Our customers are small sheet-metal shops that fold cabinets, brackets and long panels from 3 m sheet. We want a numerically controlled hydraulic press brake to sell to them.

1. Force: bend 4 mm mild steel (400 N/mm2) over 3 m. Allow at least 900 kN.
2. Room: at least 2.4 m between the uprights at sheet height, 330 mm from bend line to frame for wider sheets, and 400 mm between bare table and bare ram. Stroke at least 140 mm.
3. Speed: close at 70 mm/s or more, return at 50 or more, press at 7 to 10.
4. Bend depth is entered at a panel. Angles stay within 0.5 degrees along 3 m and from stroke to stroke.
5. Flange length, 10 to 500 mm, is also entered. Its stop moves at 200 mm/s or more.
6. Tools: European punches with a 13 x 30 mm tang, and dies 60 mm wide.
7. Sheets up to 120 kg rest in front of the tools.
8. Hands must be kept away during fast closing, yet free to guide the sheet in slow pressing. Opening a rear or side guard stops the machine.
9. Floor space 4.3 x 2.3 m with doors shut, operator's controls apart. Gate height 2.8 m. Crane limit 8 t, oil included.
10. Supply: 3 x 400 V with neutral, 50 Hz, fused at 25 A.
11. Duty: 2 million strokes ending at full force, among mill scale and dust.
12. Volume 300 a year. Works cost at most EUR 38,000.
13. The maker is a general machine builder with turning, milling, grinding, gear cutting, thermal cutting, folding, welding, stress relief and painting. Foundries, forges, moulders, extruders, platers, hardeners and the usual hydraulic and electrical suppliers deliver to it.

---

**What 3 m of 4 mm sheet asks for**

I take a vee of eight thicknesses, 32 mm. The bending force is about 1.5 x 400 x 4² x 3000 / 32 = 900 kN. Two cylinders share it, one over each upright. At 250 bar, two 150 mm bores give only 884 kN. Two of 160 mm give 2 x 20,106 mm2 x 25 N/mm2 = 1005 kN, so 160 it is.

Closing at 70 mm/s would need 169 L/min into those bores, over eight times what pressing at 8 mm/s needs. The ram therefore falls by its own weight, and a prefill valve at each cylinder lets oil in from the tank. The pump only presses and lifts: 14 cm3 at 1450 rpm is 20.3 L/min, or 8.4 mm/s pressing. With a 150 mm rod the ring area is 2435 mm2 a side, so the same pump returns the ram at 69 mm/s. A 125 mm rod would return it at 22.

The thick rod has a price. Its area ratio is 8.3 to 1, so a shut lower port could multiply the pressure. Each rod chamber gets its own relief valve, sealed at 150 bar, with a pipe to the tank.

An 11 kW motor, fully used by a larger pump, would draw about 22 A and, with the other loads, break the 25 A limit. I use 7.5 kW. At 250 bar the pump needs about 62 N m against 49 rated, which the motor bears only for the seconds at the end of a stroke.

**Frame**

Uprights outside the tools would need no throat, but the span between cylinders would grow from 2.74 m to about 3.24 m and the bow by some 1.7 times. I set them 2700 mm apart and cut a 380 mm throat into each. A side plate is 38.1 mm thick and 1010 mm deep behind the throat. With 500 kN at 885 mm from the middle of that section, bending gives 68 N/mm2 and direct pull 13, so 81 at the edge. The 100 mm corner radii raise this to perhaps 150, still to be tested.

The bed is a 76.2 mm plate, slotted over the side plates' noses. It presses on each seat with 500,000 / (76.2 x 38.1) = 172 N/mm2. I expect it to bow about 0.14 mm a metre. In a 32 mm vee one degree is about 0.28 mm of depth, so this bow matters. Doubling the bed's thickness would add 1.3 t and use up the crane's 8 t. A crowning table costs too much. Instead, each of the 16 punch clamps has a wedge of 2 % slope with 40 mm of travel, which gives 0.8 mm of correction.

A tank standing on the frame with the motor above it would reach 2.9 m, and a power unit behind the machine would take about 2.55 m of floor. So the tank becomes the frame's upper tie, welded between the side plates, and the pump hangs on its rear wall.

Bed, side plates and ram are S355, flame-cut. The frame is welded, stress-relieved and then milled, because seats for the cylinders, guides and gauge must lie true to each other.

**Keeping the ram level, and stopping it**

Two proportional valves with two scales would level the ram electronically, but the cost aim speaks against them. I join both ends by a torsion bar: tube 168 x 14, arms of 260 mm, links to the ram. Full force 0.21 m off centre puts about 100 kN into each link and 25 kN m into the tube, or 52 N/mm2. The tube then twists by 4.3 mm at the arms' ends, so it can't set the final depth.

Hard stops do that. Inside each hollow piston a nut sits on a 95 x 4 screw, and the piston lands on it. If no sheet takes the load, the screw carries 503 kN at every stroke: 79 N/mm2 in its 6375 mm2 core, an amplitude of 39. I allow 40 for a cut thread. An 80 mm screw would see 57. Screws, nuts and pistons are 42CrMo4.

One motor turns both screws through a cross shaft and self-locking 40:1 worms, 0.1 mm of depth per shaft turn. It is a small motor, 0.37 kW, because it sets the stops only while the ram is up. At 600 worm housings a year a pattern pays, so they are sand-cast iron, with draft and machining stock. The wheels are bronze.

The ram runs on two 50 mm square rails with bronze liners, 0.05 mm of play a face, and felt wipers against scale.

**Gauge and hands**

A single screw would let a 2.5 m gauge beam skew, so two 25 x 10 ball screws are joined by a belt and driven by one servo. 3000 rpm x 24/40 x 10 mm gives 300 mm/s. Four fingers slide along the beam and lock by hand.

Two palm buttons, held together, feed the valve for fast closing. About 6 mm above the sheet a dog trips a switch. From there a pedal may press, with both hands on the sheet. Two separate valves can each stop the pressing stroke.

**Making and buying**

The solenoid and cartridge valves sit on one drilled steel block, which replaces a nest of pipes. At 300 machines a year, covers and guard panels are cut, punched and folded from 1.5 and 1.9 mm sheet, and one cross-shaped punch makes the perforations. Pump, motors, valves, seals, the gauge's rails, ball screws, belts, arm joints and switchgear are bought.

Assembly starts with the welded frame. The back gauge goes in while the rear is still open. Then come manifold, pipes and tested cylinders, the depth drive, ram and guides. The torsion bar enters from the rear, before the power pack, tools, guards, cabinet and pendant.

**Check against the brief**

1. Force: met. 50 bar under the pistons takes 24 kN, which leaves 981 kN. Tools are 3.2 m long.
2. Room: met. 2700 mm between uprights, 380 throat, 460 open height, 160 stroke.
3. Speed: pressing is met at 7.9 mm/s with 19 L/min after pump losses, and return at 65. Closing is set by a throttle for 80 and is to be tested.
4. Angle: to be tested. It depends on wedges adjusted from trial bends. Depth and flange length are entered at the pendant's controller.
5. Gauge: met, 5 to 605 mm at 300 mm/s.
6. Tools: met, by the clamps' 13 mm seat and the holder's 60.5 mm seat.
7. Sheets: strength met; with all 120 kg at one arm's tip, its foot sees 151 N/mm2, and mild steel yields at 235. Reach missed for deep sheets: 120 kg of 4 mm sheet, 3 m long, is 1.27 m deep. With a short flange its centre lies 0.63 m before the bend line, but the arms end at 0.56 m, so it could tip onto the operator. Before release the arms must be lengthened to end at 0.8 m, which holds sheets up to 1.5 m deep, whose centre lies at 0.74 m. At that length a 15.88 mm foot would see about 223 N/mm2, close to yield, and one of 19.05 mm 156. The longer arms, with thicker feet and bolts to suit, still have to be worked out; the model doesn't have them yet. A bought roller stand for 120 kg is to come loose with the machine; it isn't in the model yet. It is set up in front of the arms, beyond the sheet's centre, with its roller at the die's height of 910 mm. Until the arms are longer, every sheet deeper than 1.1 m needs it; afterwards, those deeper than 1.5 m, thinner or fed end-on.
8. Hands and guards: missed. Two-hand closing and three door interlocks are there; stopping is to be tested. There is no light curtain and the valve spools aren't monitored, though EN 12622 asks for at least the monitoring. Before release, every valve that stops the ram must get a position switch, checked at each stroke, so that a stuck valve bars the next one. These are the main, the seat and the blocking valve. Still to be worked out are valves with such switches that fit on the manifold, a safety circuit that compares each switch with its coil, and the wiring, as the controller's 25-core cable has no core free. The model doesn't have these switches yet.
9. Size: met, 3.76 x 1.95 m (2.19 m with the longer arms) with the loose stand put away, and 2.475 m high. Mass is estimated at 6.7 t with oil, to be weighed.
10. Supply: missed in running if all loads coincide. At full pressure the pump motor draws about 15 x 62 / 49 = 19 A for seconds; with depth motor, servo, fan and the 24 V supply's 240 W, at least 1 A, the busiest phase carries 19 + 1.1 + 4 + 0.1 + 1 = 25.2 A. The controller must therefore be programmed to keep depth motor and gauge still during pressing, which leaves about 20 A. The pump motor's direct start on a 25 A fuse is to be tested.
11. Life: to be tested. The stop screws have almost no reserve before nitriding, so a hardener nitrides them once their threads are cut; what this adds is part of the test.
12. Cost: not costed; bought parts and shop hours must be added up against the EUR 38,000 before release. Torsion bar, hard stops, wedges and plate frame serve it.

The weakest point is off-centre work. The side liners use up their 0.05 mm over 100 mm when the ram tilts by 1.1 mm between the arms, well before the bar reaches its design torque. At full force that is only 0.21 x 1.1 / 4.3 = 0.05 m off centre. This stays open: the side liners must get at least 0.2 mm of play, or seats that rock with the ram, before the machine is released. Until then heavy bends belong near the middle.

design.py (build123d, millimetres) builds the pieces and their assembly, and ends with product, the parts list, where each made piece names the folder of its shop programs. Its other words: bodies: what moves as one, the first standing still; joins: how the copies of a body hold; joints: a tree, each at 0 in the pose drawn; stops: copies that meet at the end of a range; loops: pins that close a linkage; couples: gears, screws, belts and cables; springs: their two ends; order: each copy with the way it comes from, and how far; show: about six seconds of the product at work; stands: false if it is held, hung or bolted down; mounted: what a wall, door or bench holds; beside: lies by the product; carries: the load of its use; yearly: how many are made in a year; spec: the ratings, loads, sizes and flows of such a product; drives: what moves each axis; tools: tool points with their payload; harnesses: wires and cables with their ends, holds and runs, cut to length; fills: oil, gas, sand, potting or vacuum in a vessel, not drawn. Part 1 of 13:

FILE: design.py
"""NC hydraulic press brake, torsion-bar type, 1000 kN x 3200 mm.

x runs along the bend, y from the rear guard toward the operator, z up. Left is -x, the cabinet's end.
Of paired copies, -1 is the left one and -2 the right one.
"""

import math
from contextlib import contextmanager
from functools import cache

from build123d import *


X, Y, Z = Vector(1, 0, 0), Vector(0, 1, 0), Vector(0, 0, 1)
ORIGIN = (0, 0, 0)
SIDES = (-1, 1)
PITCH = {3: 0.5, 4: 0.7, 5: 0.8, 6: 1, 8: 1.25, 10: 1.5, 12: 1.75, 16: 2, 20: 2.5, 24: 3}
G14, G12, G34, G114 = 13.16, 20.96, 26.44, 41.91  # ISO 228 pipe threads
PIPE_PITCH, PIPE_BEND = {G14: 1.337, G12: 1.814, G34: 1.814, G114: 2.309}, 2.5  # pipes are bent at so many diameters
PIPE_CORE = {G14: 11.8, G12: 19.05}
SHEET, DOOR_SHEET, BRACKET_T = 1.52, 1.9, 3.04
GREASE_D, GREASE_CORE, GREASE_WAY = 8, 7, 5  # nipples M8 x 1, and the ways behind them

# Frame. Each side plate carries 500 kN: 81 N/mm2 in the section behind the throat, about 150 in its ground, unwelded radii; the bed presses on its seat with 172. The bed bows 0.14 a metre.
INNER = 1350  # half the distance between the uprights
SIDE_T = 38.1
OUTER = INNER + SIDE_T
CYL_X = INNER + SIDE_T / 2
FRAME_H = 2225
FRAME_CORNER = 190
BEND_Y = 1390  # the bend line
LENGTH = 3200
THROAT, THROAT_R, THROAT_Z = 380, 100, (740, 1300)
NOSE_Y, SEAT_Z = 1560, 400  # the side plate's nose, on which the bed sits
LIFT_HOLE, LIFT_HOLE_D = (95, 2036), 100
LASH_HOLE, LASH_D = (74, 1886), 30
BED_T, BED_Z = 76.2, (40, 752)
BED_BACK, BED_FRONT = BEND_Y - BED_T / 2, BEND_Y + BED_T / 2
TABLE_W, TABLE_Z = 200, 800
MEMBER, MEMBER_WALL, MEMBER_Z = 80, 4, (60, 1780)
FOOT_W, FOOT_L, FOOT_T, FOOT_Z, FOOT_Y = 80, 170, 50.8, 40, (147, 1255)
FOOT_SCREW, FOOT_ANCHOR = (42, 38), (42, -45)
WELD_BEVEL = 18  # the K seam to the cylinder flange is welded through, 415 long, and its ends are ground: 64 N/mm2 in bending and 32 in shear
SEAM_RUNOUT, RUNOUT_R = (1725, 1785), 60  # the plate's edge sweeps back below that seam
SEAT_RELIEF, SEAT_RELIEF_D = (BED_BACK - 20, SEAT_Z + 15), 52  # rounds the corner behind the bed's seat
BED_SLOT = (INNER - 0.5, OUTER + 0.5)
EYE_X = (-900, 900)  # eye bolts go into bed, table and die holder here

# Tank
TANK_Y, TANK_Z, TANK_T = (840, 1140), (1825, 2206), 7.94
TANK_MID = sum(TANK_Y) / 2
TANK_W = TANK_Y[1] - TANK_Y[0]
RIM_T, GASKET_T, GASKET_GAP, LID_T = 12.7, 2.5, 2, 4.76  # the gasket is drawn at its free thickness
LID_Z = TANK_Z[1] + RIM_T + GASKET_GAP
LID_HOLES = [(x, s * 132) for x in (-1325, -1060, -530, 0, 530, 1060, 1325) for s in SIDES]
BREATHER = (-800, 82)
BOSS_H, BOSS_SIZES = 12, {G14: (26, 18), G12: (50, 34), G34: (48, 38)}  # welded ports: collar and spigot
FILL_PIPE, RETURN_PIPE, DIP_Y, DIP_Z = (42.4, 3.2), (25, 2), 1010, 1875  # both end well under the oil
CABLE_RAIL_L, CABLE_RAIL_H, TIE_PITCH = 2600, 30, 200
SUCTION, COCK, BYPASS, RELIEF_INLET = (-100, 2053), (-270, 2015), (8, 2160), (-57, 1870)  # x and z on the rear wall
STUB_BORE, STUB_Z, STUB_COLLAR, PIPE_IN = 26, (-125, 50), (64, 14), 20  # its fittings are screwed so far in
SUCTION_HOSE_D, SUCTION_CLIP = (44, 31.6), 15  # outside and bore; a clip sits so far from each end
ELBOW_REACH, DIP_L, STRAINER = 45, 100, (86, 90)  # the strainer's mesh stays 120 under the level glass's lower end
FILL_END_Y, FILL_SPIGOT, FILL_HOSE_D, FILL_HOSE_BORE, HOSE_ON = 1230, 50, 54, 42, 40  # a hose between fill pipe and prefill valve takes up the weldment's errors
LEVEL_AT = (-1100, 2100)
DRAIN, RETURN, RETURN_D = (-500, -100), (5, 2157.5), 14
TANK_WINDOWS = [(-1300, -40), (40, 1300)]
GAUGE_DIAL = (1173, 2162)  # y and z on the left side plate

# Cylinders: z from the barrel's lower face
BORE, ROD_D, STROKE = 160, 150, 160
BARREL, BARREL_Z, BARREL_H, BARREL_CHAMFER, BORE_H = 210, 1810, 455, 10, 385
CYL_BACK = BEND_Y - BARREL / 2
CYL_FACE = CYL_X - BARREL / 2  # the face toward the ram
HEAD_Z = BARREL_Z + BARREL_H
FLANGE_T = 36
CYL_BOLTS = [(s * 75, z) for s in SIDES for z in (75, 135, 295, 355)]
TONGUE_Z, TONGUE_T, TONGUE_PLAY = (165, 265), 15, 0.05  # takes the thrust
GLAND_SEAT, GLAND_IN, GLAND_T, GLAND_W = 180, 60, 20, BARREL - 4
GLAND_BOLTS = [(a * 82, b * 82) for a in SIDES for b in SIDES]
UPPER_PORT, LOWER_PORT = 362, 80
PORT_RELIEF_D, PORT_RELIEF_Z, BORE_START = 166, 90, 101  # the lower ports open into this relief, which the piston's seal passes untouched; 15 degrees lead on into the honed bore
ROD_RELIEF_Y, ROD_RELIEF_L, ROD_RELIEF_Z = 45, 45, 1975  # the rod side's own relief valve, and the height of its pipe to the tank
ROD_PLAY = 0.14  # in the gland; 250 bar swell the hollow rod by 0.06
ROD_Z = 1635  # the rod's end, ram at the top
PISTON_L, PISTON_HEAD, HOLLOW_D, HOLLOW_FLOOR = 515, 80, 120, 195  # 114 N/mm2 round the hollow at 250 bar
PISTON_BAND_Z, PISTON_SEAL_Z, STEM_SEAL_Z, STEM_SEAL_D = 445, 480, 395, 110
SEAL_SQUEEZE = 1.3  # seals are drawn at their free size
CAP_THREAD, CAP_IN = 125, 65  # its first ten turns, which take most of the load, lie under the seal's groove
CAP_H = BARREL_Z + BORE_H - ROD_Z - PISTON_L
CAP_D, CAP_PITCH, CAP_RELIEF, CAP_SLOT, CAP_LOCK_R = 146, 3, 6, (20, 10), 67
STOP_D, STOP_PITCH, STOP_L, STEM_D, STEM_PLAY, STOP_NUT_H, DEPTH_TRAVEL = 95, 4, 420, 100, 0.08, 70, 100
STOP_NUT_Z = ROD_Z + PISTON_L - CAP_IN - STROKE - STOP_NUT_H
STEM_L = HEAD_Z - STOP_NUT_Z - STOP_NUT_H - DEPTH_TRAVEL  # its shoulder ends the nut's travel
STOP_RELIEF = (90, 10)  # the thread's rounded run-out: diameter and length
COLLAR_D, COLLAR_H, COLLAR_SUNK = 124, 20, 38  # the screw's collar lies in the barrel's head
RING_THREAD, RING_PITCH, RING_H, RING_PINS = 130, 2, 17, [(s * 57, 0) for s in SIDES]  # the ring over the collar, and the holes for its pin spanner
RING_Z, RING_RUN_OUT = COLLAR_H - COLLAR_SUNK, (13, 18)
KEY_ROD_R, KEY_ROD_D, KEY_ROD_L, KEY_SEAT_L, KEY_GROOVE_D = 59, 8, 50, 56.2, 8.2  # two round keys ride in the nut and slide in grooves of the piston's wall
KEY_GROOVE_L = PISTON_L - HOLLOW_FLOOR - 15
OIL_SLOT_W, OIL_SLOT_FLOOR, OIL_SLOT_ANGLES = 16, 55, (60, 120, 240, 300)  # they let the oil past the nut
ROD_BOLTS = [(0, s * 57) for s in SIDES]
SHOE_BOLTS = [(s * 60, 0) for s in SIDES]
SHOE_D, SHOE_H, SHOE_BORE, PAD_D, PAD_R, PAD_H = 160, 35, 20, 84, 150, 16

# Depth drive: z from the barrel's top. Gears
MODULE, WHEEL_TEETH, WORM_D, WHEEL_FACE, BACKLASH = 2.5, 40, 30, 20, 0.3
WORM_OFFSET = (MODULE * WHEEL_TEETH + WORM_D) / 2
WHEEL_Z, WHEEL_HUB, WHEEL_HUB_D, WHEEL_BORE = 25, 35, 66, 40
WHEEL_KEY, KEY_FLOOR, KEYWAY_TOP, KEYWAY_W = (12, 8, 28), 15, 23.3, 12.08  # DIN 6885, D10 in the hub
WORM_H = WHEEL_Z + WHEEL_HUB / 2
SHAFT_Y, SHAFT_Z = BEND_Y - WORM_OFFSET, HEAD_Z + WORM_H
WORM_BOX, WORM_BOX_H, WORM_STOCK, DRAFT = 60, 100, 2.5, 2  # the housing: half the length of the worm's barrel, and the crown's height
WHEEL_DRUM, CROWN, WORM_FOOT, WORM_LUG = (128, 70), (108, 16), (140, 14), 28  # diameter and height; the crown's diameter and edge radius
WORM_BARREL_D, WORM_BAND, WORM_SPOT_D, CAST_BLEND = 66, (74, 36), 72, 2  # the band round the barrel's middle: diameter and width
VENT_NECK_Y, VENT_NECK_D, GREASE_PAD, GREASE_PAD_D = -78, 30, (-105, 73), 24  # the pad's face: y and z
GREASE_TUBE_L, GREASE_TUBE_FALL, GREASE_SOCKET = 50, 25, (13, 11)  # it points down and outward, where a grease gun reaches it
STEM_CAP, STEM_CAP_FLANGE, STEM_CAP_BORE = (56, 35), (76, 9), (19, 32)  # diameters and heights
WHEEL_SEAT, WHEEL_SEAT_TOP = WHEEL_BORE - 0.03, WORM_BOX_H - 12
END_FLOAT = 0.2  # of the worm between its covers, and of the wheel under its circlip
WHEEL_CLIP_Z, WHEEL_GROOVE = WHEEL_Z + WHEEL_HUB + END_FLOAT, (37.5, 1.85)  # DIN 471
WHEEL_ROOM, CLIP_ROOM, WORM_SEAT, WORM_SEAL = (110, 59), (84, 76), 42, (35, 5)  # rooms and seats: diameter and depth
WORM_L, WORM_RUN_OUT, WORM_SHOULDER, WORM_END, WORM_TAIL, WORM_SLOT, SHAFT_D, WORM_COVER_T = 40, 35, 40, 120, 76, (4, 6), 20, 8
WORM_JOURNAL, WORM_JOURNAL_L = SHAFT_D + 0.012, 13  # m5, for the bearings 6004
WORM_LEAD, PRESSURE_ANGLE = math.pi * MODULE, 20
WORM_LUGS = (75, -18), (52, 56)
WORM_BOX_BOLTS = [(s * x, y) for s in SIDES for x, y in WORM_LUGS]
WORM_COVER_PCD = 54
CROSS_GAP, SLIDER_D, SLIDER_L, SLIDER_PLAY = 4, 34, 65, 0.03  # the shaft's right end slides in its coupling: warm oil moves the heads 1 apart
CROSS_HALF = CYL_X - WORM_END - CROSS_GAP
COUPLING_X, SLIDER_REACH, SLIDER_PIN_D, SLIDER_KEYWAY = CROSS_HALF + CROSS_GAP / 2, 17, 4, (6.06, 12.8)  # key and pin lie so far from its middle; DIN 6885, D10
DEPTH_MOTOR_AT, DEPTH_PAD_T, DEPTH_SLIDE_T = (-850, 1949), 15.88, 6.35
CROSS_KEY, CROSS_KEY_FLOOR, CROSS_KEY_X = (6, 6, 22), 6.5, DEPTH_MOTOR_AT[0] + 17  # DIN 6885
DEPTH_SLIDE_BOLTS, BELT_GUARD_X, BELT_GUARD_SCREWS = [(x, s * 85) for x in (-140, -15) for s in SIDES], 36, (18, 20)
BELT_GUARD_W, BELT_GUARD_OVER, SHAFT_SLOT, GUARD_LID_FROM, GUARD_SPACER_L, GUARD_SPACERS = 58, 32, 26, 75, 35, (110, 300)  # along the belt, from the motor's axis
BELT_GUARD_CORNER = 8  # its top corner is taken back so far, which leaves 9 to the ram
STAY_FOOT, STAY_SCREWS, STAY_W, STAY_SLOT = (40, 100), (52, 88), 24, 12  # a stay from the motor's slide holds the guard's top, which is set in its slot; heights over the motor's axis
STEADY_X, STEADY_T, STEADY_BORE, STEADY_BOLTS = -40, 19.05, 23, (-138, -94)

# Ram and guides. Its shoulders bear 42 N/mm2 in bending and 30 in shear at full force.
RAM_T, OPEN_HEIGHT = 50.8, 460
RAM_Z = TABLE_Z + OPEN_HEIGHT
RAM_BACK = BEND_Y - RAM_T / 2
RAM_TOP, RAM_HALF, RAM_CORNER, SHOULDER_Z, SHOULDER_X = 2475, 1165, 150, 1590, (1255, 1470)
STIFFENER = (2000, 40, 70)
RAIL, RAIL_L, RAIL_Y, RAIL_Z, RAIL_SUNK = 50, 420, 1225, 1490, 3  # it lies in a milled slot
RAIL_SLOT = ((RAIL_Y - RAIL / 2 - 0.02, RAIL_Y + RAIL / 2 + 0.02), (THROAT_Z[1] - 40, RAIL_Z + RAIL_L / 2 + 12), 10)
RAIL_X = INNER - RAIL / 2
RAIL_BOLTS = (-150, -50, 50, 150)
GUIDE_H, GUIDE_Z, KEEP_T, GUIDE_PLAY = 200, 1550, 30, 0.05
GUIDE_BACK, GUIDE_REACH, GUIDE_WING, GUIDE_STEP, GUIDE_FRONT = -145, 21, 72, -45, 141
GUIDE_SEAT = ((RAIL_X + GUIDE_BACK - 10, RAIL_X + GUIDE_STEP + 10), (GUIDE_Z - RAM_Z - GUIDE_H / 2 - 0.05, GUIDE_Z - RAM_Z + GUIDE_H / 2 + 10), 10)  # milled into the ram's back
GUIDE_BOLTS = [(-120, z) for z in (-65, 0, 65)]
KEEP_BOLTS = [(-65, z) for z in (-70, 0, 70)]
LINER_W, LINER_T, LINER_SCREWS, SIDE_SCREW_X = 42, 12, (-38, 38), -65
LINER_SHIM_T, LINER_RING_D = 0.91, 13.5  # the shim is picked to give the play and backs the whole rear liner: 100 kN in a link make 40 N/mm2 at its end
LINER_FEED, LINER_GROOVE = 20, [(-88, 14), (-40, -14), (0, 14), (40, -14), (88, 14)]  # grease enters the zigzag groove between two guide bolts
WIPER_T, WIPER_GAP, WIPER_SCREWS = 5, 4, [(-50, s * 22) for s in SIDES]
LINER_BACK = RAIL / 2 + GUIDE_PLAY + LINER_T
KEEP_Y = -LINER_BACK - LINER_SHIM_T
# Two dogs. Each covers its sensor from its setting down to the stroke's end: the changeover can be set from 30 to 140, the end of the return from 5 to 115.
CAM_X, CAM_TRIPS, RAM_SWITCH_Y, RAM_SWITCH_Z = (-35, -91), (135, 5), 1099, (1385, 1410)  # as set, slow speed starts 6 over a sheet of 4
RAM_SWITCH_SCREWS = (RAM_SWITCH_Z[0] - 10, RAM_SWITCH_Z[1] + 10)
CAM_W, CAM_L, CAM_T, CAM_SCREWS = 20, 160, 28, 25
CAM_TRACK_X, CAM_TRACK_W, CAM_TRACK_T = -18, 24, 6  # the sensor reads this solid track beside the slot, from 4 away
CAM_SLOT, CAM_SLOTS = 135, ((11.5, CAM_T - 7), (6.6, CAM_T))  # width and depth for the screws' heads and shanks
RAM_SWITCH_FOLD = [(0, -60), (0, 0), (-158, 0)]

# Torsion bar: 25 kN m make 52 N/mm2 in the tube and 100 kN in each link
BAR_Y, BAR_Z, BAR_D, BAR_WALL, BAR_HALF = 1030, 1650, 168, 14, 1200
ARM_R, ARM_X, ARM_T, LINK_L, LINK_T, PIN_D = 260, 1080, 38.1, 200, 18, 40  # the link plates are milled on both sides; arms and lugs stay as rolled
ARM_BORE, LINK_BUSH_D = BAR_D + 0.4, PIN_D + 4
ARM_ANGLE = math.degrees(math.asin(STROKE / 2 / ARM_R))
PIN_Y = BAR_Y + ARM_R * math.cos(math.radians(ARM_ANGLE))
PIN_Z = (BAR_Z + STROKE / 2, BAR_Z + STROKE / 2 - LINK_L)
LINK_IN, LINK_SHIM = 22, (50, 2.5)  # rings picked at assembly centre the fork on its arm; beside the lug 3 a side stay free for plate thickness and welding
LINK_OUT = LINK_IN + LINK_T
PIN_END_D, PIN_FLATS, PIN_PLAY, PIN_GROOVE, ECCENTRIC = 35, 27, 0.03, 1.6, 1
KEEPER_T, KEEPER_R, LEVEL_SWING = 6.35, 65, 30  # the levelling lever lifts or lowers the ram's right end by 0.5
PIN_GRIP = LINK_OUT + 0.2  # where the circlip's groove begins
PIN_ENDS, PIN_FORK = (-LINK_OUT - 7, LINK_OUT + KEEPER_T + 7), (LINK_OUT - 0.2, LINK_OUT + KEEPER_T + 0.9)
JOURNAL_D, BAR_BEARING_L, BAR_BUSH_D, BAR_BUSH_Z, BAR_FLANGE_T, BAR_HUB_R = 80, 70, 90, 6, 25, 64
PLUG_D, PLUG_L, BAR_BEVEL, JOURNAL_COLLAR = 142, 50, 11, (168, 12)
PLUG_PLAY, JOURNAL_PLAY, BAR_FLOAT = 0.04, 0.2, 1  # pressing closes a bush by 0.06, which leaves 0.14 for the grease
BAR_GREASE_R, BAR_GREASE_Z, BUSH_GROOVE = 62.5, 40, 5
BAR_DOWELS = [(s * 88, 0) for s in SIDES]
BAR_BOLTS = [(88 * math.cos(math.radians(a)), 88 * math.sin(math.radians(a))) for a in range(30, 360, 60)]

# Tooling. Euro punch: tang 13 x 30, its back face 7 before the bend line
TANG_BACK, TANG_W, TANG_H = 7, 13, 30
TANG_FRONT = TANG_BACK + TANG_W
CLAMP_W, CLAMP_H, WEDGE_H, WEDGE_SLOPE, JAW_T = 150, 120, 20, 0.02, 16
CLAMP_BACK, CLAMP_TAB, CLAMP_SEAT, CLAMP_BEVEL, SPRING_POCKET = -20, 40, 45, 5, 10
JAW_SPRING = (12.5, 10, 11.5)  # outside, inside and fitted length
TAB_SLOT, WEDGE_SLOT = (2, 11), (40, 6.6)  # travel and width
JAW_Z, JAW_LIP, JAW_RELIEF = (2 - CLAMP_H, 77 - CLAMP_H), (2.5, 9.5 - CLAMP_H, 16.5 - CLAMP_H), (1.5, 29 - CLAMP_H, 68 - CLAMP_H)  # lip and relief: depth, from, to
CLAMP_X = [200 * (k - 7.5) for k in range(16)]
CLAMP_BOLTS, JAW_SCREWS, LEVER_Z = [(s * 45, 22) for s in SIDES], [s * 52 for s in SIDES], 48 - CLAMP_H
PUNCH_H, PUNCH_ANGLE, PUNCH_TIP, PUNCH_RELIEF, PUNCH_GROOVE, PUNCH_UNDERCUT = 85, 86, 0.8, (-55, -18), ((9, 17), 3), (5, 0.5)
PUNCHES = [100, 835, 835, 835, 300, 200, 100]
DIE, DIE_VEES, DIE_Z = 60, (32, 16, 22, 10), 910  # four-way die on the standard 60 base
DIE_ANGLE, DIE_SHOULDER, DIE_RELIEF, DIE_CHAMFER = 88, 2, 2, 1
HOLDER_BOLTS, HOLDER_SUNK = [(400 * (k - 3.5), s * 66) for k in range(8) for s in SIDES], 10
DIE_SCREWS = [400 * (k - 3) for k in range(7)]
DIE_SCREW_Z = 59
HOLDER_FOOT, HOLDER_BODY, HOLDER_SEAT = (82, 25), (52, 68), (-DIE / 2, DIE / 2 + 0.5)  # half widths and heights; the seat's flanks
HOLDER_FLOOR = DIE_Z - DIE - TABLE_Z
SLOT_RAIL_Z, SLOT_RAIL_T, SLOT_RAIL_H, SLOT_RAIL_L, SLOT_RAIL_SUNK = 660, 35, 90, 2500, 15
T_SLOT = [(SLOT_RAIL_T - depth, s * half) for s in SIDES for depth, half in ((-1, 7), (14, 7), (14, 12), (23.5, 12))[::s]]  # DIN 650, 14
SLOT_RAIL_BOLTS = [(400 * (k - 3), s * 30) for k in range(7) for s in SIDES]
SUPPORT_X, SUPPORT_FOOT_T = (-600, 600), 15.88

# Back gauge
GAUGE_TRAVEL, GAUGE_MID, GAUGE_Y = 610, 800, 910  # from buffer to buffer, the carriage's mid travel, and where it stands; between the switches the fingers go from 5 to 605 behind the bend line
RUNNER_Y, TAIL_Y, TAIL_Z = (-100, 0), -134, 638  # two blocks a side, the rear one under the carriage's tail: a sheet's bump of 2 kN puts 6 kN on each, and no moment
GUIDEWAY_Y = GAUGE_MID + sum(RUNNER_Y) / 2
BASE_T, BASE_Y, BASE_Z = 18.5, (340, 1286), (450, 720)
BASE_SUNK, BASE_SEAT = 2, ((BASE_Y[0] - 10, BASE_Y[1] + 10), (BASE_Z[0] - 10, BASE_Z[1] + 10), 20)  # both seats are milled parallel in the welded frame
BASE_X = INNER + BASE_SUNK - BASE_T
BASE_BOLTS = [(y, z) for y in (375, 560, 870, 1180) for z in (490, 615)]
BASE_DOWELS = [(y, 490) for y in (620, 1060)]
GUIDEWAY_Z, SCREW_Z, SCREW_Y = 675, 560, 1235
SCREW_X = BASE_X - 34
CARRIAGE_X, CARRIAGE_T, CARRIAGE_Y, CARRIAGE_SUNK = BASE_X - 36, 30, (-30, 130), 5
GAUGE_STOP_D, GAUGE_STOP_L, BUFFER_D, BUFFER_BORE, BUFFER_L = 16, 56, 30, 15.5, 52
GAUGE_STOPS = tuple(GAUGE_MID + s * (GAUGE_TRAVEL + BUFFER_D) / 2 + y for s, y in zip(SIDES, CARRIAGE_Y))
NUT_BLOCK = (30, 60, 80)
GAUGE_STOP_Z, GAUGE_SWITCH_Z, OVERTRAVEL = 620, 465, 5  # the carriage's foot covers each end switch so far before the buffer
GAUGE_SWITCH_Y = tuple(GAUGE_MID + s * ((GAUGE_TRAVEL + NUT_BLOCK[1]) / 2 - OVERTRAVEL) for s in SIDES)
LOCK_NUT, SCREW_KEY, SCREW_KEY_FLOOR, SCREW_KEY_Z = (30, 11), (5, 5, 22), 5.5, -74  # flats and height; the key is DIN 6885, so far from the screw's shoulder
POST_X, POST_AHEAD, POST_D, SLEEVE_Z, POST_Z = 1205, 85, 50, (555, 715), 592
POST_FLANGE, POST_NUT, LIFT_D, LIFT_L, LIFT_COLLAR = (80, 15), 40, 20, 110, (34, 8)
POST_Y = GAUGE_Y + POST_AHEAD
SLEEVE_HALF, TIE_TUBE, TIE_Z, TIE_FLANGE_T, POST_KEY_Z = 40, (40, 60, 3), 650, 7.94, 700
SLEEVE_BOLTS = [(s * 25, z) for s in SIDES for z in (620, 690)]
TIE_SHIM_T = 1.52  # picked at assembly, so that the tie strains neither rail
LIFT = (-10, 60)
LIFT_TEETH, LIFT_STEM_D, LIFT_SCREW_Z, LIFT_BELT_Z = 20, 14, SLEEVE_Z[0] + 15, SLEEVE_Z[0] - 16.1  # a timing belt joins both screws, so that either handwheel lifts the beam level
HANDWHEEL_Z, HANDWHEEL_PIN = LIFT_BELT_Z - 10, 10
LIFT_PAD_X, LIFT_PAD, LIFT_IDLER_SKEW = 955, (60, 35), 20  # the idler's slot lies aslant under the tie: the belt's path gets 3 shorter or 14 longer
POST_SLOT, POST_SLOT_Z = (LIFT[1] - LIFT[0] + 8, 8.2, 5.5), POST_KEY_Z - POST_Z - sum(LIFT) / 2
BEAM_W, BEAM_H, BEAM_R, BEAM_HALF, BEAM_Z = 80, 50, 3, 1270, 805
BEAM_TOP = BEAM_Z + BEAM_H
FINGER_X, FINGER_W, FINGER_REACH, FINGER_BAR, FINGER_STEP = (-950, -250, 250, 950), 80, 200, (36, 20), (40, 10)
FINGER_SLIDE_H, FINGER_LOCK_Y, FINGER_BOLTS, FINGER_STOP_X = 25.5, -31, (36, 58), 1200
LINK_BELT_Y, SERVO_BELT_Y, BELT_W = 1305, 1326, 15
SERVO_AT, SERVO_Y, SERVO_PLATE_T = (-700, 380), 1303, 7.94
SERVO_SPACERS = [(a * 45, b * 70) for a in SIDES for b in SIDES]
IDLER_X, IDLER_Z, IDLER_D, IDLER_PLATE_T, IDLER_SPIGOT = 700, 430, 47, 7.94, 16
IDLER_SHOULDER = BED_BACK - LINK_BELT_Y - 10
IDLER_SCREWS, IDLER_TRAVEL = (-75, -105), (-40, 70)  # down and up: the link belt's path gets 12 longer or 13 shorter
BELT_COVER_SCREWS = [(x, 635) for x in (-1000, 0, 1000)]

# Power pack
PUMP_Y, PUMP_Z, MOTOR_X, BELL_L, PUMP_L = 660, 2084, 475, 155, 155
BELL_FLANGE, BELL_SPIGOT, PUMP_SPIGOT = (300, 20), (230.1, 5), (82.6, 18)  # diameters and depths
BELL_SLOT, BELL_SLOT_Z, BELL_SLOT_TURN = (62, 34), -98, 210
MOTOR_FEET = [(89 + a, s * 108) for a in (0, 178) for s in SIDES]  # IEC 132M, from the flange
SHELF_T, SHELF_X, SHELF_Y = 19.05, (530, 780), 525
PUMP_PORT_X = MOTOR_X - BELL_L - 80
FILTER_AT, FILTER_HEAD, FILTER_H = (5, 600, 2085), 80, 95
FILTER_BOLTS, FILTER_LUG = [(50, 38), (70, 38)], ((-40, -20), (0, 82), (24, 56))
VALVE_BLOCK = ((-76, -30), (-4, 34), (22, 86))  # the head's side block holds the pump's relief valve
BLEED_PORT, BLEED_L, GAUGE_PORT, TEST_ELBOW_L = (-60, 12), 30, (8, 38), 95  # x and y on the block's top; y and z on its side
RELIEF_PORT, HOSE_END_L, HOSE_END_IN, RELIEF_HOSE_D = (RELIEF_INLET[0] - FILTER_AT[0], 21), 112, 30, (15, 8)
FILTER_SPIGOT, ELEMENT_Z, ELEMENT_RING_Z = 18.5, (-189.5, 12), 7
FEED_Z, HUB_SCREW_Z = 2282, 42
PREFILL_T, PREFILL_HALF, PREFILL_Z, FILL_Z = 80, 60, (2030, 2230), 2065
PREFILL_X = CYL_FACE - PREFILL_T / 2
PREFILL_BOLTS = [(s * 36, z) for s in SIDES for z in (2148, 2208)]

# Manifold. The main valve unloads the pump in its centre. Approach: A is fed, and the lower chambers empty through seat valve, throttle and B.
# Pressing: the seat valve is shut and they empty into B over the counterbalance valve, set to 50 bar; the controller sets the pressure in A by the force valve.
# Return: B feeds them through the check valve, with up to the rod reliefs' 150 bar (73 kN against 21 of weight and friction), and the pilot valve opens both prefill valves.
# A second seat valve, the blocking valve, lies in A behind the main valve and opens only with the pressing coil: either of the two stops the pressing stroke by itself.
MANIFOLD_HALF, MANIFOLD_Y, MANIFOLD_Z = 200, (1158, 1258), (2090, 2230)
MANIFOLD_BOLTS = [(s * 75, z) for s in SIDES for z in (2127, 2208)]
GALLERY_D, CROSSING_D, PILOT_D, SIDE_PORT = 10, 9, 6, 19  # a cartridge's side port lies so far under its seat
LINE, PILOT_LINE = (16, 2.5), (10, 1.5)
LINE_Y, FEED_Y, UPPER_LINE_Z, PILOT_LINE_Z, LOWER_LINE_X = 1185, 1191, 2175, 2142, 135
LOWER_LINE_Z, THROTTLE_Z, SUPPLY_Z = MANIFOLD_Z[0] + SIDE_PORT, 2152, 2192
DRAIN_Y, VALVE_Y, SUPPLY_Y = (MANIFOLD_Y[1] - SIDE_PORT - 14 * k for k in range(3))
NG6_A, NG6_B = -7.55, 9.95
VALVE_X, SEAT_VALVE_X = (LOWER_LINE_X - NG6_B, -150), MANIFOLD_HALF - SIDE_PORT
FORCE_VALVE_X, COUNTERBALANCE_X, PLUG_SUNK = 45, 45, 5  # the plug under the main valve's coil lies flush
RUPTURE_L = 30  # a valve in each lower port shuts at 16 L/min if a pipe breaks; the approach takes 12
# Between piston and rupture valve, each rod side has a relief of its own to the tank, sealed at 150 bar. So the cylinder's 8.3 : 1 can put no more than 117 kN on the gland, whose screws yield at 400.
RELIEF_PIPE_X = CYL_FACE - ROD_RELIEF_L - PILOT_LINE[0]
RELIEF_ROUTE = ((0, BEND_Y + ROD_RELIEF_Y, BARREL_Z + LOWER_PORT + PILOT_LINE[0]), (0, BEND_Y + ROD_RELIEF_Y, ROD_RELIEF_Z), (0, TANK_Y[1] + BOSS_H + 26, ROD_RELIEF_Z))
BLOCKING_AT, BLOCKING_Z, BLOCKING_WAY_D = (115, 1181), MANIFOLD_Z[1] - SIDE_PORT, 7.5
CAVITY_THREAD, CAVITY_CORE, CAVITY_STEP = 15, 20.5, 23.5
RING_CONE, NOSE_CONE = (23.95, 3.2), (17.2, 1.8)  # mouth and depth: 15 degrees for the O-ring under the hexagon (SAE J1926), and 20 that lead the nose seal in
CAVITIES = {  # mouth, way in, and how far the drilling behind the nose goes
    "blocking": ((*BLOCKING_AT, MANIFOLD_Z[1]), -Z, MANIFOLD_Z[1] - UPPER_LINE_Z + 9),
    "main relief": ((RETURN[0], MANIFOLD_Y[1], SUPPLY_Z), -Y, MANIFOLD_Y[1] - FEED_Y),
    "force": ((FORCE_VALVE_X, MANIFOLD_Y[1], UPPER_LINE_Z), -Y, MANIFOLD_Y[1] - LINE_Y),
    "counterbalance": ((COUNTERBALANCE_X, VALVE_Y, MANIFOLD_Z[0]), Z, THROTTLE_Z - MANIFOLD_Z[0] + 5),
    "check": ((LOWER_LINE_X, VALVE_Y, MANIFOLD_Z[0]), Z, THROTTLE_Z - MANIFOLD_Z[0] + 6),
    "seat": ((SEAT_VALVE_X, VALVE_Y, MANIFOLD_Z[0]), Z, THROTTLE_Z - MANIFOLD_Z[0]),
    "throttle": ((MANIFOLD_HALF, VALVE_Y, THROTTLE_Z), -X, MANIFOLD_HALF - COUNTERBALANCE_X),
}
PLUGGED = [  # mouth, way in, diameter, depth
    ((-MANIFOLD_HALF, SUPPLY_Y, SUPPLY_Z), X, GALLERY_D, MANIFOLD_HALF + VALVE_X[0] + 6),  # P
    ((-MANIFOLD_HALF, DRAIN_Y, SUPPLY_Z), X, GALLERY_D, MANIFOLD_HALF + VALVE_X[0] + 6),  # T
    ((RETURN[0], DRAIN_Y, MANIFOLD_Z[1]), -Z, CROSSING_D, MANIFOLD_Z[1] - RETURN[1]),  # T, down to the return
    ((FORCE_VALVE_X, DRAIN_Y, MANIFOLD_Z[1] - PLUG_SUNK), -Z, CROSSING_D, MANIFOLD_Z[1] - PLUG_SUNK - UPPER_LINE_Z),  # T, from the force valve
    ((-MANIFOLD_HALF, LINE_Y, LOWER_LINE_Z), X, GALLERY_D, MANIFOLD_HALF + SEAT_VALVE_X + 6),  # lower chambers
    *[((x, MANIFOLD_Y[1], LOWER_LINE_Z), -Y, CROSSING_D, MANIFOLD_Y[1] - LINE_Y) for x in (COUNTERBALANCE_X, LOWER_LINE_X, SEAT_VALVE_X)],  # on to counterbalance, check and seat valve
    ((BLOCKING_AT[0], MANIFOLD_Y[1], BLOCKING_Z), -Y, BLOCKING_WAY_D, MANIFOLD_Y[1] - BLOCKING_AT[1]),  # A, on to the blocking valve and the upper chambers
    ((VALVE_X[1] + NG6_A, MANIFOLD_Y[1], PILOT_LINE_Z), -Y, CROSSING_D, MANIFOLD_Y[1] - LINE_Y + 4),  # pilot lines
]
PIPE_CLAMP_X, PIPE_CLAMP_W, PIPE_CLAMP_Z, PIPE_CLAMP_BOLTS, SADDLE_T, SADDLE_GAP = 620, 30, (2055, 2205), (2100, 2195), 24, 2
PIPE_STAND_T = LINE_Y - TANK_Y[1] - SADDLE_T - SADDLE_GAP / 2
PIPE_SEATS = [(MANIFOLD_Z[0] - LINE[0], LINE[0]), (PILOT_LINE_Z, PILOT_LINE[0]), (UPPER_LINE_Z, LINE[0])]

# Rear guard
TUBE, GUARD_Z, PANEL_RECESS = 40, (100, 1734), 5
GUARD_SHIM_T, GUARD_SHIM_W = 4.76, 30  # the frame is narrower than its opening; packers picked at assembly fill the gap at each screw
GUARD_HALF = INNER - GUARD_SHIM_T
GUARD_MID = sum(GUARD_Z) / 2
GUARD_POST_L = GUARD_Z[1] - GUARD_Z[0] - 2 * TUBE
BAY = (2 * GUARD_HALF - 5 * TUBE) / 4
BAY_X = [(k - 1.5) * (BAY + TUBE) for k in range(4)]
PANEL_H = (GUARD_POST_L - TUBE) / 2
GUARD_SCREWS = (-650, -100, 650)
CROSS, CROSS_ARM, CROSS_PITCH = 24, 8, 50
DOOR_Y, DOOR_T, DOOR_H, DOOR_TRAVEL = 60, 30, 1570, 560
DOOR_HEADROOM, GLIDE_W = 4, 35  # the door stands on its lower glides; the upper ones have this room in their track
DOOR_Z, GLIDE_H = GUARD_MID - DOOR_HEADROOM / 2, (GUARD_Z[1] - GUARD_Z[0] - DOOR_H - DOOR_HEADROOM) / 2 - DOOR_SHEET
DOOR_PANEL_H = (DOOR_H - 3 * TUBE) / 2
GUARD_PANEL, DOOR_PANEL = (BAY, PANEL_H, 12, 15), (BAY, DOOR_PANEL_H, 12, 14)  # width, height, columns and rows
TRACK_H = 25
TRACK_X = (BAY_X[1] - BAY / 2 - TUBE - 20, BAY_X[1] + BAY / 2 + TUBE + DOOR_TRAVEL + 20)
DOOR_STOP_X, DOOR_STOP_Z = (TRACK_X[0] + 10, TRACK_X[1] - 10), 14

# Side guards
WING_Y, WING_X, WING_Z, WING_H, WING_TUBE = 950, 1775, 987, 1274, 30
WING_W = WING_X - OUTER
WING_SCREWS = (-500, 0, 500)
WING_PANEL = (WING_W - 2 * WING_TUBE, WING_H - 2 * WING_TUBE, 6.5, 24)
SIDE_DOOR_W, SIDE_DOOR_EDGE, SIDE_DOOR_BULGE = 740, 25, 100
BULGE_R = ((WING_H / 2) ** 2 + (SIDE_DOOR_BULGE - SIDE_DOOR_EDGE) ** 2) / 2 / (SIDE_DOOR_BULGE - SIDE_DOOR_EDGE)
WINDOW_W, WINDOW_H, WINDOW_Y = 180, 675, 485
PANE = (-2.5, 0.5), 4  # its faces from the skin's outside, and its gap in the opening
HINGE_D, HINGE_Z, SIDE_DOOR_SWING = 12, (-420, 420), (174, 186)
WING_SWITCH_Y, INTERLOCK_SOCKET = 700, (0, -41, 13)
TARGET_L, TARGET_H, TARGET_Z = 80, 34, 49  # a plate in the door's open side, 2 before the interlock's face; its middle over the sill
CATCH_Y, CATCH_D, CATCH_H = 712, 20, 7
BOW_X, BOW_C, BOW_D, BOW_H = 50, 100, 10, 40

# Hood
HOOD_HALF, HOOD_RIB_X, HOOD_BACK, HOOD_RIB_BACK, HOOD_LIP = 1515, 1180, 1290, 1450, 25
HOOD_ARC = ((1530, 1360), (1635, 2130), (1615, 2445))
HOOD_BAR_Z, HOOD_BAR_T = (1870, 2220), 6.35
EAR_ROOM = (1480, 1470)  # the cheeks are cut away to this y and z, which leaves 125 over the ram's ears

# Cabinet: x toward the machine's rear, y up, z out from the side plate
CAB_AT, CAB_W, CAB_H, CAB_D, CAB_LIP = (312, 932), 604, 1376, 252, 34
CAB_DOOR_D = 20
CAB_FACE = CAB_D + 2 + CAB_DOOR_D
CAB_BOLTS = [(a * 235, b * 590) for a in SIDES for b in SIDES]
CAB_HINGE, CAB_HINGE_Y, CAB_SWING = (CAB_W / 2 - 7, CAB_FACE - 8), (-520, 520), 100
LATCHES, LATCH_POP = [(-231, 492), (-231, -392)], 45
BUTTONS = [(-108 + 56.5 * k, 322) for k in range(5)]
VENT = (-473, 142)  # y and z in the side walls
CAB_GLANDS = [(160, 110), (-230, 60)]  # x and z in the floor
UPSTAND, SEAL_W, SEAL_T = 14.5, 10, 8  # the upstand round the opening squeezes the door's seal by 30 %
OPENING, CORNER_RELIEF = (CAB_W - 2 * CAB_LIP, CAB_H - 2 * CAB_LIP), 5

# Mounting plate: the relay board at the top, under it supply and breakers, drive and contactors, and the terminals
PLATE_W, PLATE_H, PLATE_Z, PLATE_T = 530, 1230, 16, 2.28
DIN_RAILS, DIN_HOLE = [(0, 140, 400), (60, -110, 280), (60, -370, 280)], 20  # middle and length; a screw so far from each end
DUCT_Y, DUCT_X, DUCT_W, DUCT_H, DUCT_SLOT, DUCT_PITCH = (255, 20, -280), 235, 40, 60, 12, 20
CROSS_DUCT = 2 * DUCT_X - DUCT_W - 4, (-180, 180)  # length and screws
UPRIGHT_Y, UPRIGHT_DUCT = (DUCT_Y[0] + DUCT_Y[-1]) / 2, (DUCT_Y[0] - DUCT_Y[-1] + DUCT_W, (-200, 200))
TIE_RAIL_Y, TIE_RAIL_L, TIE_RAIL_W, TIE_RAIL_H, TIE_RAIL_FOOT = (540, -540), 490, 20, 16, 20
TIE_SLOT, TIE_SLOT_PITCH = (6, 10), 12
DRIVE_AT, DRIVE_SOCKET_Z, ISOLATOR_AT = (-140, -135), 80, (330, 150)
BOARD_AT, BOARD_W, BOARD_H, BOARD_T, BOARD_R, BOARD_Z, BOARD_HOLE = (10, 385), 350, 110, 1.6, 3, 15, 4.3
BOARD_HOLES = [(108 * (k - 1.5), s * 32) for k in range(4) for s in SIDES]
# The board's sockets: kind, edge, place along that edge, and the nets on their pins.
# A1 to A6 and B1 to B6 are the two channels of the safety chain: rear, left and right door, then the stops on cabinet, pedal and console.
BOARD_SOCKETS = {
    "J1": ("5.08", "bottom", -150, "+24V 0V"),  # supply
    "J2": ("5.08", "bottom", -125, "FUSED24 SAFE24"),  # over the safety relay's first contact
    "J3": ("3.81", "bottom", -85, "KEY24 0V A6 B6 RESET CTL24 STO1 CTL24 STO2"),  # safety relay
    "J4": ("3.81", "bottom", -35, "0V CANH CANL STO1 STO2"),  # servo drive
    "J5": ("3.81", "bottom", 10, "PUMP 0V DEEPER SHALLOWER 0V CANH CANL"),  # contactors and depth inverter
    "J6": ("3.81", "right", 0, "CTL24 KEY24 MODE RESET SAFE24 PUMP 0V A3 A4 B3 B4"),  # door
    "J7": ("3.81", "left", 0, "PRESS24 FAST24 SAFE24 FOOT24 0V CTL24 DOWN UP A4 A5 B4 B5"),  # two-hand stand and pedal
    "J8": ("5.08", "top", -148, "Y1 0V"),  # main valve, pressing
    "J9": ("5.08", "top", -132, "Y2 0V"),  # main valve, return
    "J10": ("5.08", "top", -116, "Y3 0V"),  # pilot valve
    "J11": ("5.08", "top", -100, "Y4 0V"),  # seat valve
    "J12": ("3.81", "top", -81, "RUN5 DEEPER RUN6 SHALLOWER"),  # depth limit switch
    "J13": ("3.81", "top", -62, "CTL24 0V SLOW"),  # the ram's changeover point
    "J14": ("3.81", "top", -46, "CTL24 0V TOP"),
    "J15": ("3.81", "top", -30, "CTL24 0V REAR"),  # the gauge's ends
    "J16": ("3.81", "top", -14, "CTL24 0V FRONT"),
    "J17": ("3.81", "top", 9, "CTL24 0V CTL24 A1 CTL24 B1"),  # interlocks
    "J18": ("3.81", "top", 37, "CTL24 0V A1 A2 B1 B2"),
    "J19": ("3.81", "top", 65, "CTL24 0V A2 A3 B2 B3"),
    "J20": ("3.81", "top", 90, "CTL24 0V CANH CANL"),  # depth encoder
    "J21": ("D-sub", "top", 138, "FORCE OUT1 OUT2 OUT3 OUT4 OUT5 OUT6 A5 A6 B5 B6 CANH 0V CTL24 SLOW TOP REAR FRONT DOWN UP MODE PUMP STO1 CANL 0V"),  # pendant
    "J22": ("3.81", "top", 104.5, "FORCE 0V"),  # force valve, from the controller's current output
}
RAIL_UNITS = {  # width, height, depth, the nose's height, the shoulders' depth, and each tier of terminals at both ends: poles, pitch, height
    "Power supply": (63, 125, 118, 100, 100, [(3, 8, 85)]),
    "Safety relay": (45, 100, 120, 70, 80, [(7, 6, 65)]),
    "Control breaker": (35.6, 85, 74, 45, 50, [(2, 17.8, 30)]),
    "Motor breaker": (53.4, 85, 74, 45, 50, [(3, 17.8, 30)]),
    "Contactor": (45, 85, 102, 51, 74, [(3, 12, 58), (2, 24, 20)]),
    "Overload relay": (45, 80, 92, 46, 74, [(3, 12, 58), (2, 24, 20)]),
    "Inverter": (72, 143, 130, 100, 110, [(4, 12, 58), (5, 6, 20)]),
    "Terminal block": (32.8, 58, 48, 30, 38, [(4, 8.2, 24)]),
    "Mains terminal block": (41, 58, 48, 30, 38, [(5, 8.2, 24)]),
    "Rail end stop": (6, 45, 32, 30, 24, []),
}

# Cable ways
PASSAGES = {"signals": (-225, 650, 50), "pendant": (BOARD_AT[0] + BOARD_SOCKETS["J21"][2], 650, 32), "servo": (DRIVE_AT[0], -650, 32), "motors": (-5, -650, 32)}  # in the cabinet's back: x, y, diameter
WALL_HOLES = {name: (CAB_AT[0] - x, CAB_AT[1] + y, d) for name, (x, y, d) in PASSAGES.items()}  # in the left side plate: y, z, diameter
INTERLOCK_HOLE, EARTH_HOLE = (1010, 325, 20), (110, 560)
SADDLES = {  # screwed inside a side plate: y, z, and the way of the cables in degrees
    "motors": (-1, [(200, 495, 90), (200, 815, 90), (200, 1135, 90), (220, 1455, 80), (430, 1735, 30), (705, 1805, 0)]),
    "servo": (-1, [(695, 250, 0), (965, 250, 0), (1215, 250, 0)]),
    "pendant": (-1, [(250, 1800, 50), (475, 1945, 20)]),
    "upper": (-1, [(700, 1675, 35), (895, 1775, 20)]),
    "lower": (-1, [(395, 1345, 245), (320, 1115, 270), (320, 805, 270), (320, 495, 270), (405, 360, 0), (645, 360, 0), (885, 360, 0), (1035, 360, 0)]),
    "right": (1, [(860, 1715, 270), (860, 1555, 270), (760, 1280, 230), (520, 1040, 225), (330, 785, 260), (310, 465, 270), (535, 360, 0), (895, 335, 0)]),
    "head": (1, [(1205, 1915, 90), (1205, 2105, 90)]),
}
BED_SADDLES = [(-1185, 250), (-935, 250)]  # on the bed's back: x, z
SADDLE_W, SADDLE_H, SADDLE_STUD, TIE_BASE_H, GROMMET_TIGHT = 18, 10, 9, 5, 0.4

# Pendant
PENDANT_Y, PENDANT_Z, PENDANT_OUT = 715, 1988, 115
PENDANT_TURN, PENDANT_L, PENDANT_SWING = -36, (495, 920), 65
ARM_W, ARM_H, SOCKET_W, SOCKET_H, SOCKET = 45, 60, 62, 78, (45, 80, 135)  # shoulder, tube's end and mouth, from the pivot
PENDANT_BOLTS = [(a * 24, b * 58) for a in SIDES for b in SIDES]
BOOT_HALF = 72
ARM_HOLE, CABLE_WAY = (PENDANT_Y, PENDANT_Z, 32), (38, 24)  # the cable's way through side plate and joints
CONSOLE_W, CONSOLE_H, CONSOLE_D, CONSOLE_DROP, GRIP_H = 260, 350, 110, 318, 115
DROP_L = CONSOLE_DROP - 68 - 65
ARM_SCREW_IN, DROP_SCREW_IN, CONE_SEAT = 35, 25, 6  # the set screws' cone points sit in holes so far from the tubes' ends
ARM_GROOVES, ARM_GROOVE, SWIVEL_BRAKE_Y = (-10, 10), (2, 0.6), 22  # along both flanks of the arm's profile: width and depth
CONSOLE_BOLTS = [(a * 33, b * 33) for a in SIDES for b in SIDES]
CONTROLLER_UP, CONTROLLER_D, CONSOLE_STOP = 35, 55, (80, -132)
CONTROLLER_SOCKETS = [(25, -80, 16, 54), (70, -95, 18, 12)]  # D-sub 25, and the loop through the stop button: x, y, width, height
CONTROLLER_SCREWS = [(a * 102, CONTROLLER_UP + b * 122) for a in SIDES for b in SIDES]
GRIP_SCREWS = [(-30, s * 60) for s in SIDES]
GRIP_T, GRIP_BAR_D, GRIP_BAR_R, GRIP_BAR_BEND, GRIP_BAR_END, GRIP_SLOT = 45, 12, 380, 24, 22, 12.7
GRIP_BAR_X, GRIP_BAR_Z, GRIP_BAR_SCREW = 24 - CONSOLE_D / 2, 10 - GRIP_H, 13
PEDAL_AT = (-2530, 2470)
DESK_W, PALM_X = 420, 160  # the stand's two palm buttons
PEDAL_CABLE = [(-1430, 790), (-1405, 960), (-1420, 1130), (-1500, 1200), (-1610, 1200), (-1710, 1120), (-1840, 980), (-1990, 960), (-2070, 1040), (-2080, 1160), (-1980, 1270), (-1820, 1250),
               (-1680, 1230), (-1580, 1300), (-1600, 1440), (-1780, 1540), (-2030, 1600), (-2260, 1700), (-2440, 1860), (-2530, 2150)]
MAINS_CABLE = [(-1550, -80), (-1620, -300)]
PEDAL_DROP, MAINS_DROP = (-1445, 605, 65), (-1510, 90, 65)  # where each cable sweeps from its gland to the floor

# Level glass, as sold
LEVEL_C = 127  # bolts apart
LEVEL_L = 159  # length
LEVEL_W = 35  # width
LEVEL_T = 22  # depth off the wall
LEVEL_BOLT = 12  # bolt thread
LEVEL_BL = 21  # bolt length behind the seat

# Encoder, as sold
ENCODER_D = 58  # housing diameter
ENCODER_L = 46  # housing length
ENCODER_SHAFT = 26  # shaft's outside
ENCODER_BORE = 15  # hollow shaft's bore, H7
ENCODER_SL = 9  # shaft length from the face
ENCODER_PCD = 65  # circle of the screws
ENCODER_N = 2  # screws
ENCODER_TH = 3.2  # their thread, or the spring plate's hole
ENCODER_WIDE = 72  # spring plate's span

# Depth motor, as sold
DEPTH_MOTOR_H = 71  # shaft height
DEPTH_MOTOR_A = 112  # foot holes' spacing across the shaft
DEPTH_MOTOR_B = 90  # foot holes' spacing along the shaft
DEPTH_MOTOR_C = 45  # shaft's shoulder to the first foot holes
DEPTH_MOTOR_K = 7  # foot holes
DEPTH_MOTOR_HA = 9  # foot thickness
DEPTH_MOTOR_D = 14  # shaft diameter
DEPTH_MOTOR_E = 30  # shaft length from its shoulder
DEPTH_MOTOR_F = 5  # key width
DEPTH_MOTOR_GA = 16  # shaft's underside to the key's top
DEPTH_MOTOR_KEY = 20  # key length
DEPTH_MOTOR_TAP = 5  # centre thread in the shaft's end
DEPTH_MOTOR_AC = 138  # housing diameter over the fins
DEPTH_MOTOR_LB = 213  # length behind the shaft's shoulder

DEPTH_MOTOR_AD = 112  # axis to the top of the terminal box
DEPTH_MOTOR_BOX = 94  # terminal box width and length

# Circlips DIN 471: groove diameter, thickness, width opposite the gap, height and width of the lugs, plier holes, and the gap when fitted
LINK_CLIP_GROOVE, IDLER_CLIP_GROOVE = 33, 19
LINK_CLIP, IDLER_CLIP = (LINK_CLIP_GROOVE, 1.5, 3.9, 5.6, 5, 2.5, 5), (IDLER_CLIP_GROOVE, 1.2, 2.6, 4, 4, 2, 3.6)
WHEEL_CLIP = (WHEEL_GROOVE[0], 1.75, 4.4, 6, 5.5, 2.5, 5.5)

# Guideway, as sold
GAUGE_GUIDE_L = 820  # rail length; cut to order
GAUGE_GUIDE_WR = 23  # rail width
GAUGE_GUIDE_HR = 22  # rail height
GAUGE_GUIDE_WAIST = 16.6  # rail width between the ball tracks
GAUGE_GUIDE_PITCH = 60  # rail holes' pitch
GAUGE_GUIDE_END = 8  # least distance from a rail hole to the rail's end
GAUGE_GUIDE_HOLE = 7  # rail's screw hole
GAUGE_GUIDE_HEAD = 11  # counterbore diameter
GAUGE_GUIDE_SINK = 9  # counterbore depth
GAUGE_GUIDE_H = 36  # height from the rail's underside to the carriage's top
GAUGE_GUIDE_GAP = 5.5  # carriage's height above the rail's underside
GAUGE_GUIDE_W = 70  # carriage width
GAUGE_GUIDE_BODY = 47  # carriage width below the flange
GAUGE_GUIDE_FLANGE = 14  # flange thickness
GAUGE_GUIDE_LC = 84  # carriage length over its end caps
GAUGE_GUIDE_LB = 58  # length of its steel block
GAUGE_GUIDE_BX = 45  # carriage holes' pitch along the rail
GAUGE_GUIDE_BY = 57  # carriage holes' pitch across
GAUGE_GUIDE_TH = 8  # carriage holes' thread
GAUGE_GUIDE_DEEP = 14  # carriage holes' thread depth

# Ball screw, as sold
BALL_SCREW_D0 = 25  # screw diameter
BALL_SCREW_LT = 800  # threaded length; cut to order
BALL_SCREW_ND = 40  # nut body diameter, g6
BALL_SCREW_NL = 85  # nut length
BALL_SCREW_FD = 62  # flange diameter
BALL_SCREW_FT = 12  # flange thickness
BALL_SCREW_FLAT = 48  # width over the flange's flats
BALL_SCREW_PCD = 51  # bolt circle
BALL_SCREW_HOLE = 6.6  # screw hole
BALL_SCREW_ANGLES = [0, 45, 135, 180, 225, 315]  # where the screw holes lie; the flats face along y
BALL_SCREW_OIL = 5  # oil hole in the flange's flat, M6 x 1
BALL_SCREW_NUTZ = 400
BALL_SCREW_J = 20  # journal for the fixed bearing, h6; its end is threaded for the lock nut
BALL_SCREW_JL = 60  # length of that journal and its thread
BALL_SCREW_JT = 15  # length of the thread
BALL_SCREW_JP = 1  # pitch of the thread
BALL_SCREW_B = 17  # drive end, h7, with a keyway for the pulley
BALL_SCREW_BL = 45  # drive end length
BALL_SCREW_K = 20  # journal for the floating bearing, h6
BALL_SCREW_KL = 16  # its length
BALL_SCREW_KB = 12  # width of the floating bearing, from the shoulder to the circlip groove
BALL_SCREW_GD = 19  # circlip groove diameter
BALL_SCREW_GW = 1.3  # circlip groove width

# Fixed support, as sold
FIXED_SUPPORT_BORE = 20  # journal
FIXED_SUPPORT_W = 88  # width of the block
FIXED_SUPPORT_H = 60  # height of the block
FIXED_SUPPORT_AXIS = 34  # foot to axis
FIXED_SUPPORT_L = 35  # housing length
FIXED_SUPPORT_COVER = 8  # cover thickness
FIXED_SUPPORT_PX = 70  # foot holes across
FIXED_SUPPORT_PZ = 19  # foot holes along the axis
FIXED_SUPPORT_HOLE = 9  # screw hole
FIXED_SUPPORT_FT = 50  # height of the block's ears
FIXED_SUPPORT_TOP = 52  # width of the block above its ears
FIXED_SUPPORT_INNER = 47  # length of inner rings and collars

# Free support, as sold
FREE_SUPPORT_BORE = 20  # journal
FREE_SUPPORT_W = 88  # width of the block
FREE_SUPPORT_H = 60  # height of the block
FREE_SUPPORT_AXIS = 34  # foot to axis
FREE_SUPPORT_L = 26  # housing length
FREE_SUPPORT_PX = 70  # foot holes across
FREE_SUPPORT_HOLE = 9  # screw hole
FREE_SUPPORT_FT = 50  # height of the block's ears
FREE_SUPPORT_TOP = 52  # width of the block above its ears
FREE_SUPPORT_OD = 42  # bearing's outside diameter
FREE_SUPPORT_B = 12  # bearing's width

# Finger rail, as sold
FINGER_GUIDE_L = 2400  # rail length; cut to order
FINGER_GUIDE_WR = 20  # rail width
FINGER_GUIDE_HR = 17.5  # rail height
FINGER_GUIDE_WAIST = 14.6  # rail width between the ball tracks
FINGER_GUIDE_PITCH = 60  # rail holes' pitch
FINGER_GUIDE_END = 7  # least distance from a rail hole to the rail's end
FINGER_GUIDE_HOLE = 6  # rail's screw hole
FINGER_GUIDE_HEAD = 9.5  # counterbore diameter
FINGER_GUIDE_SINK = 8.5  # counterbore depth
FINGER_GUIDE_H = 30  # height from the rail's underside to the carriage's top
FINGER_GUIDE_GAP = 4.6  # carriage's height above the rail's underside
FINGER_GUIDE_W = 44  # carriage width
FINGER_GUIDE_BODY = 44  # carriage width below the flange
FINGER_GUIDE_FLANGE = 8  # flange thickness
FINGER_GUIDE_LC = 77.5  # carriage length over its end caps
FINGER_GUIDE_LB = 50.5  # length of its steel block
FINGER_GUIDE_BX = 36  # carriage holes' pitch along the rail
FINGER_GUIDE_BY = 32  # carriage holes' pitch across
FINGER_GUIDE_TH = 5  # carriage holes' thread
FINGER_GUIDE_DEEP = 6  # carriage holes' thread depth

# Servo, as sold
SERVO_SQ = 80  # flange square
SERVO_BOLTS = 90  # bolt circle, four holes at 45 degrees
SERVO_HOLE = 6.6  # clear hole
SERVO_N = 70  # spigot diameter h7
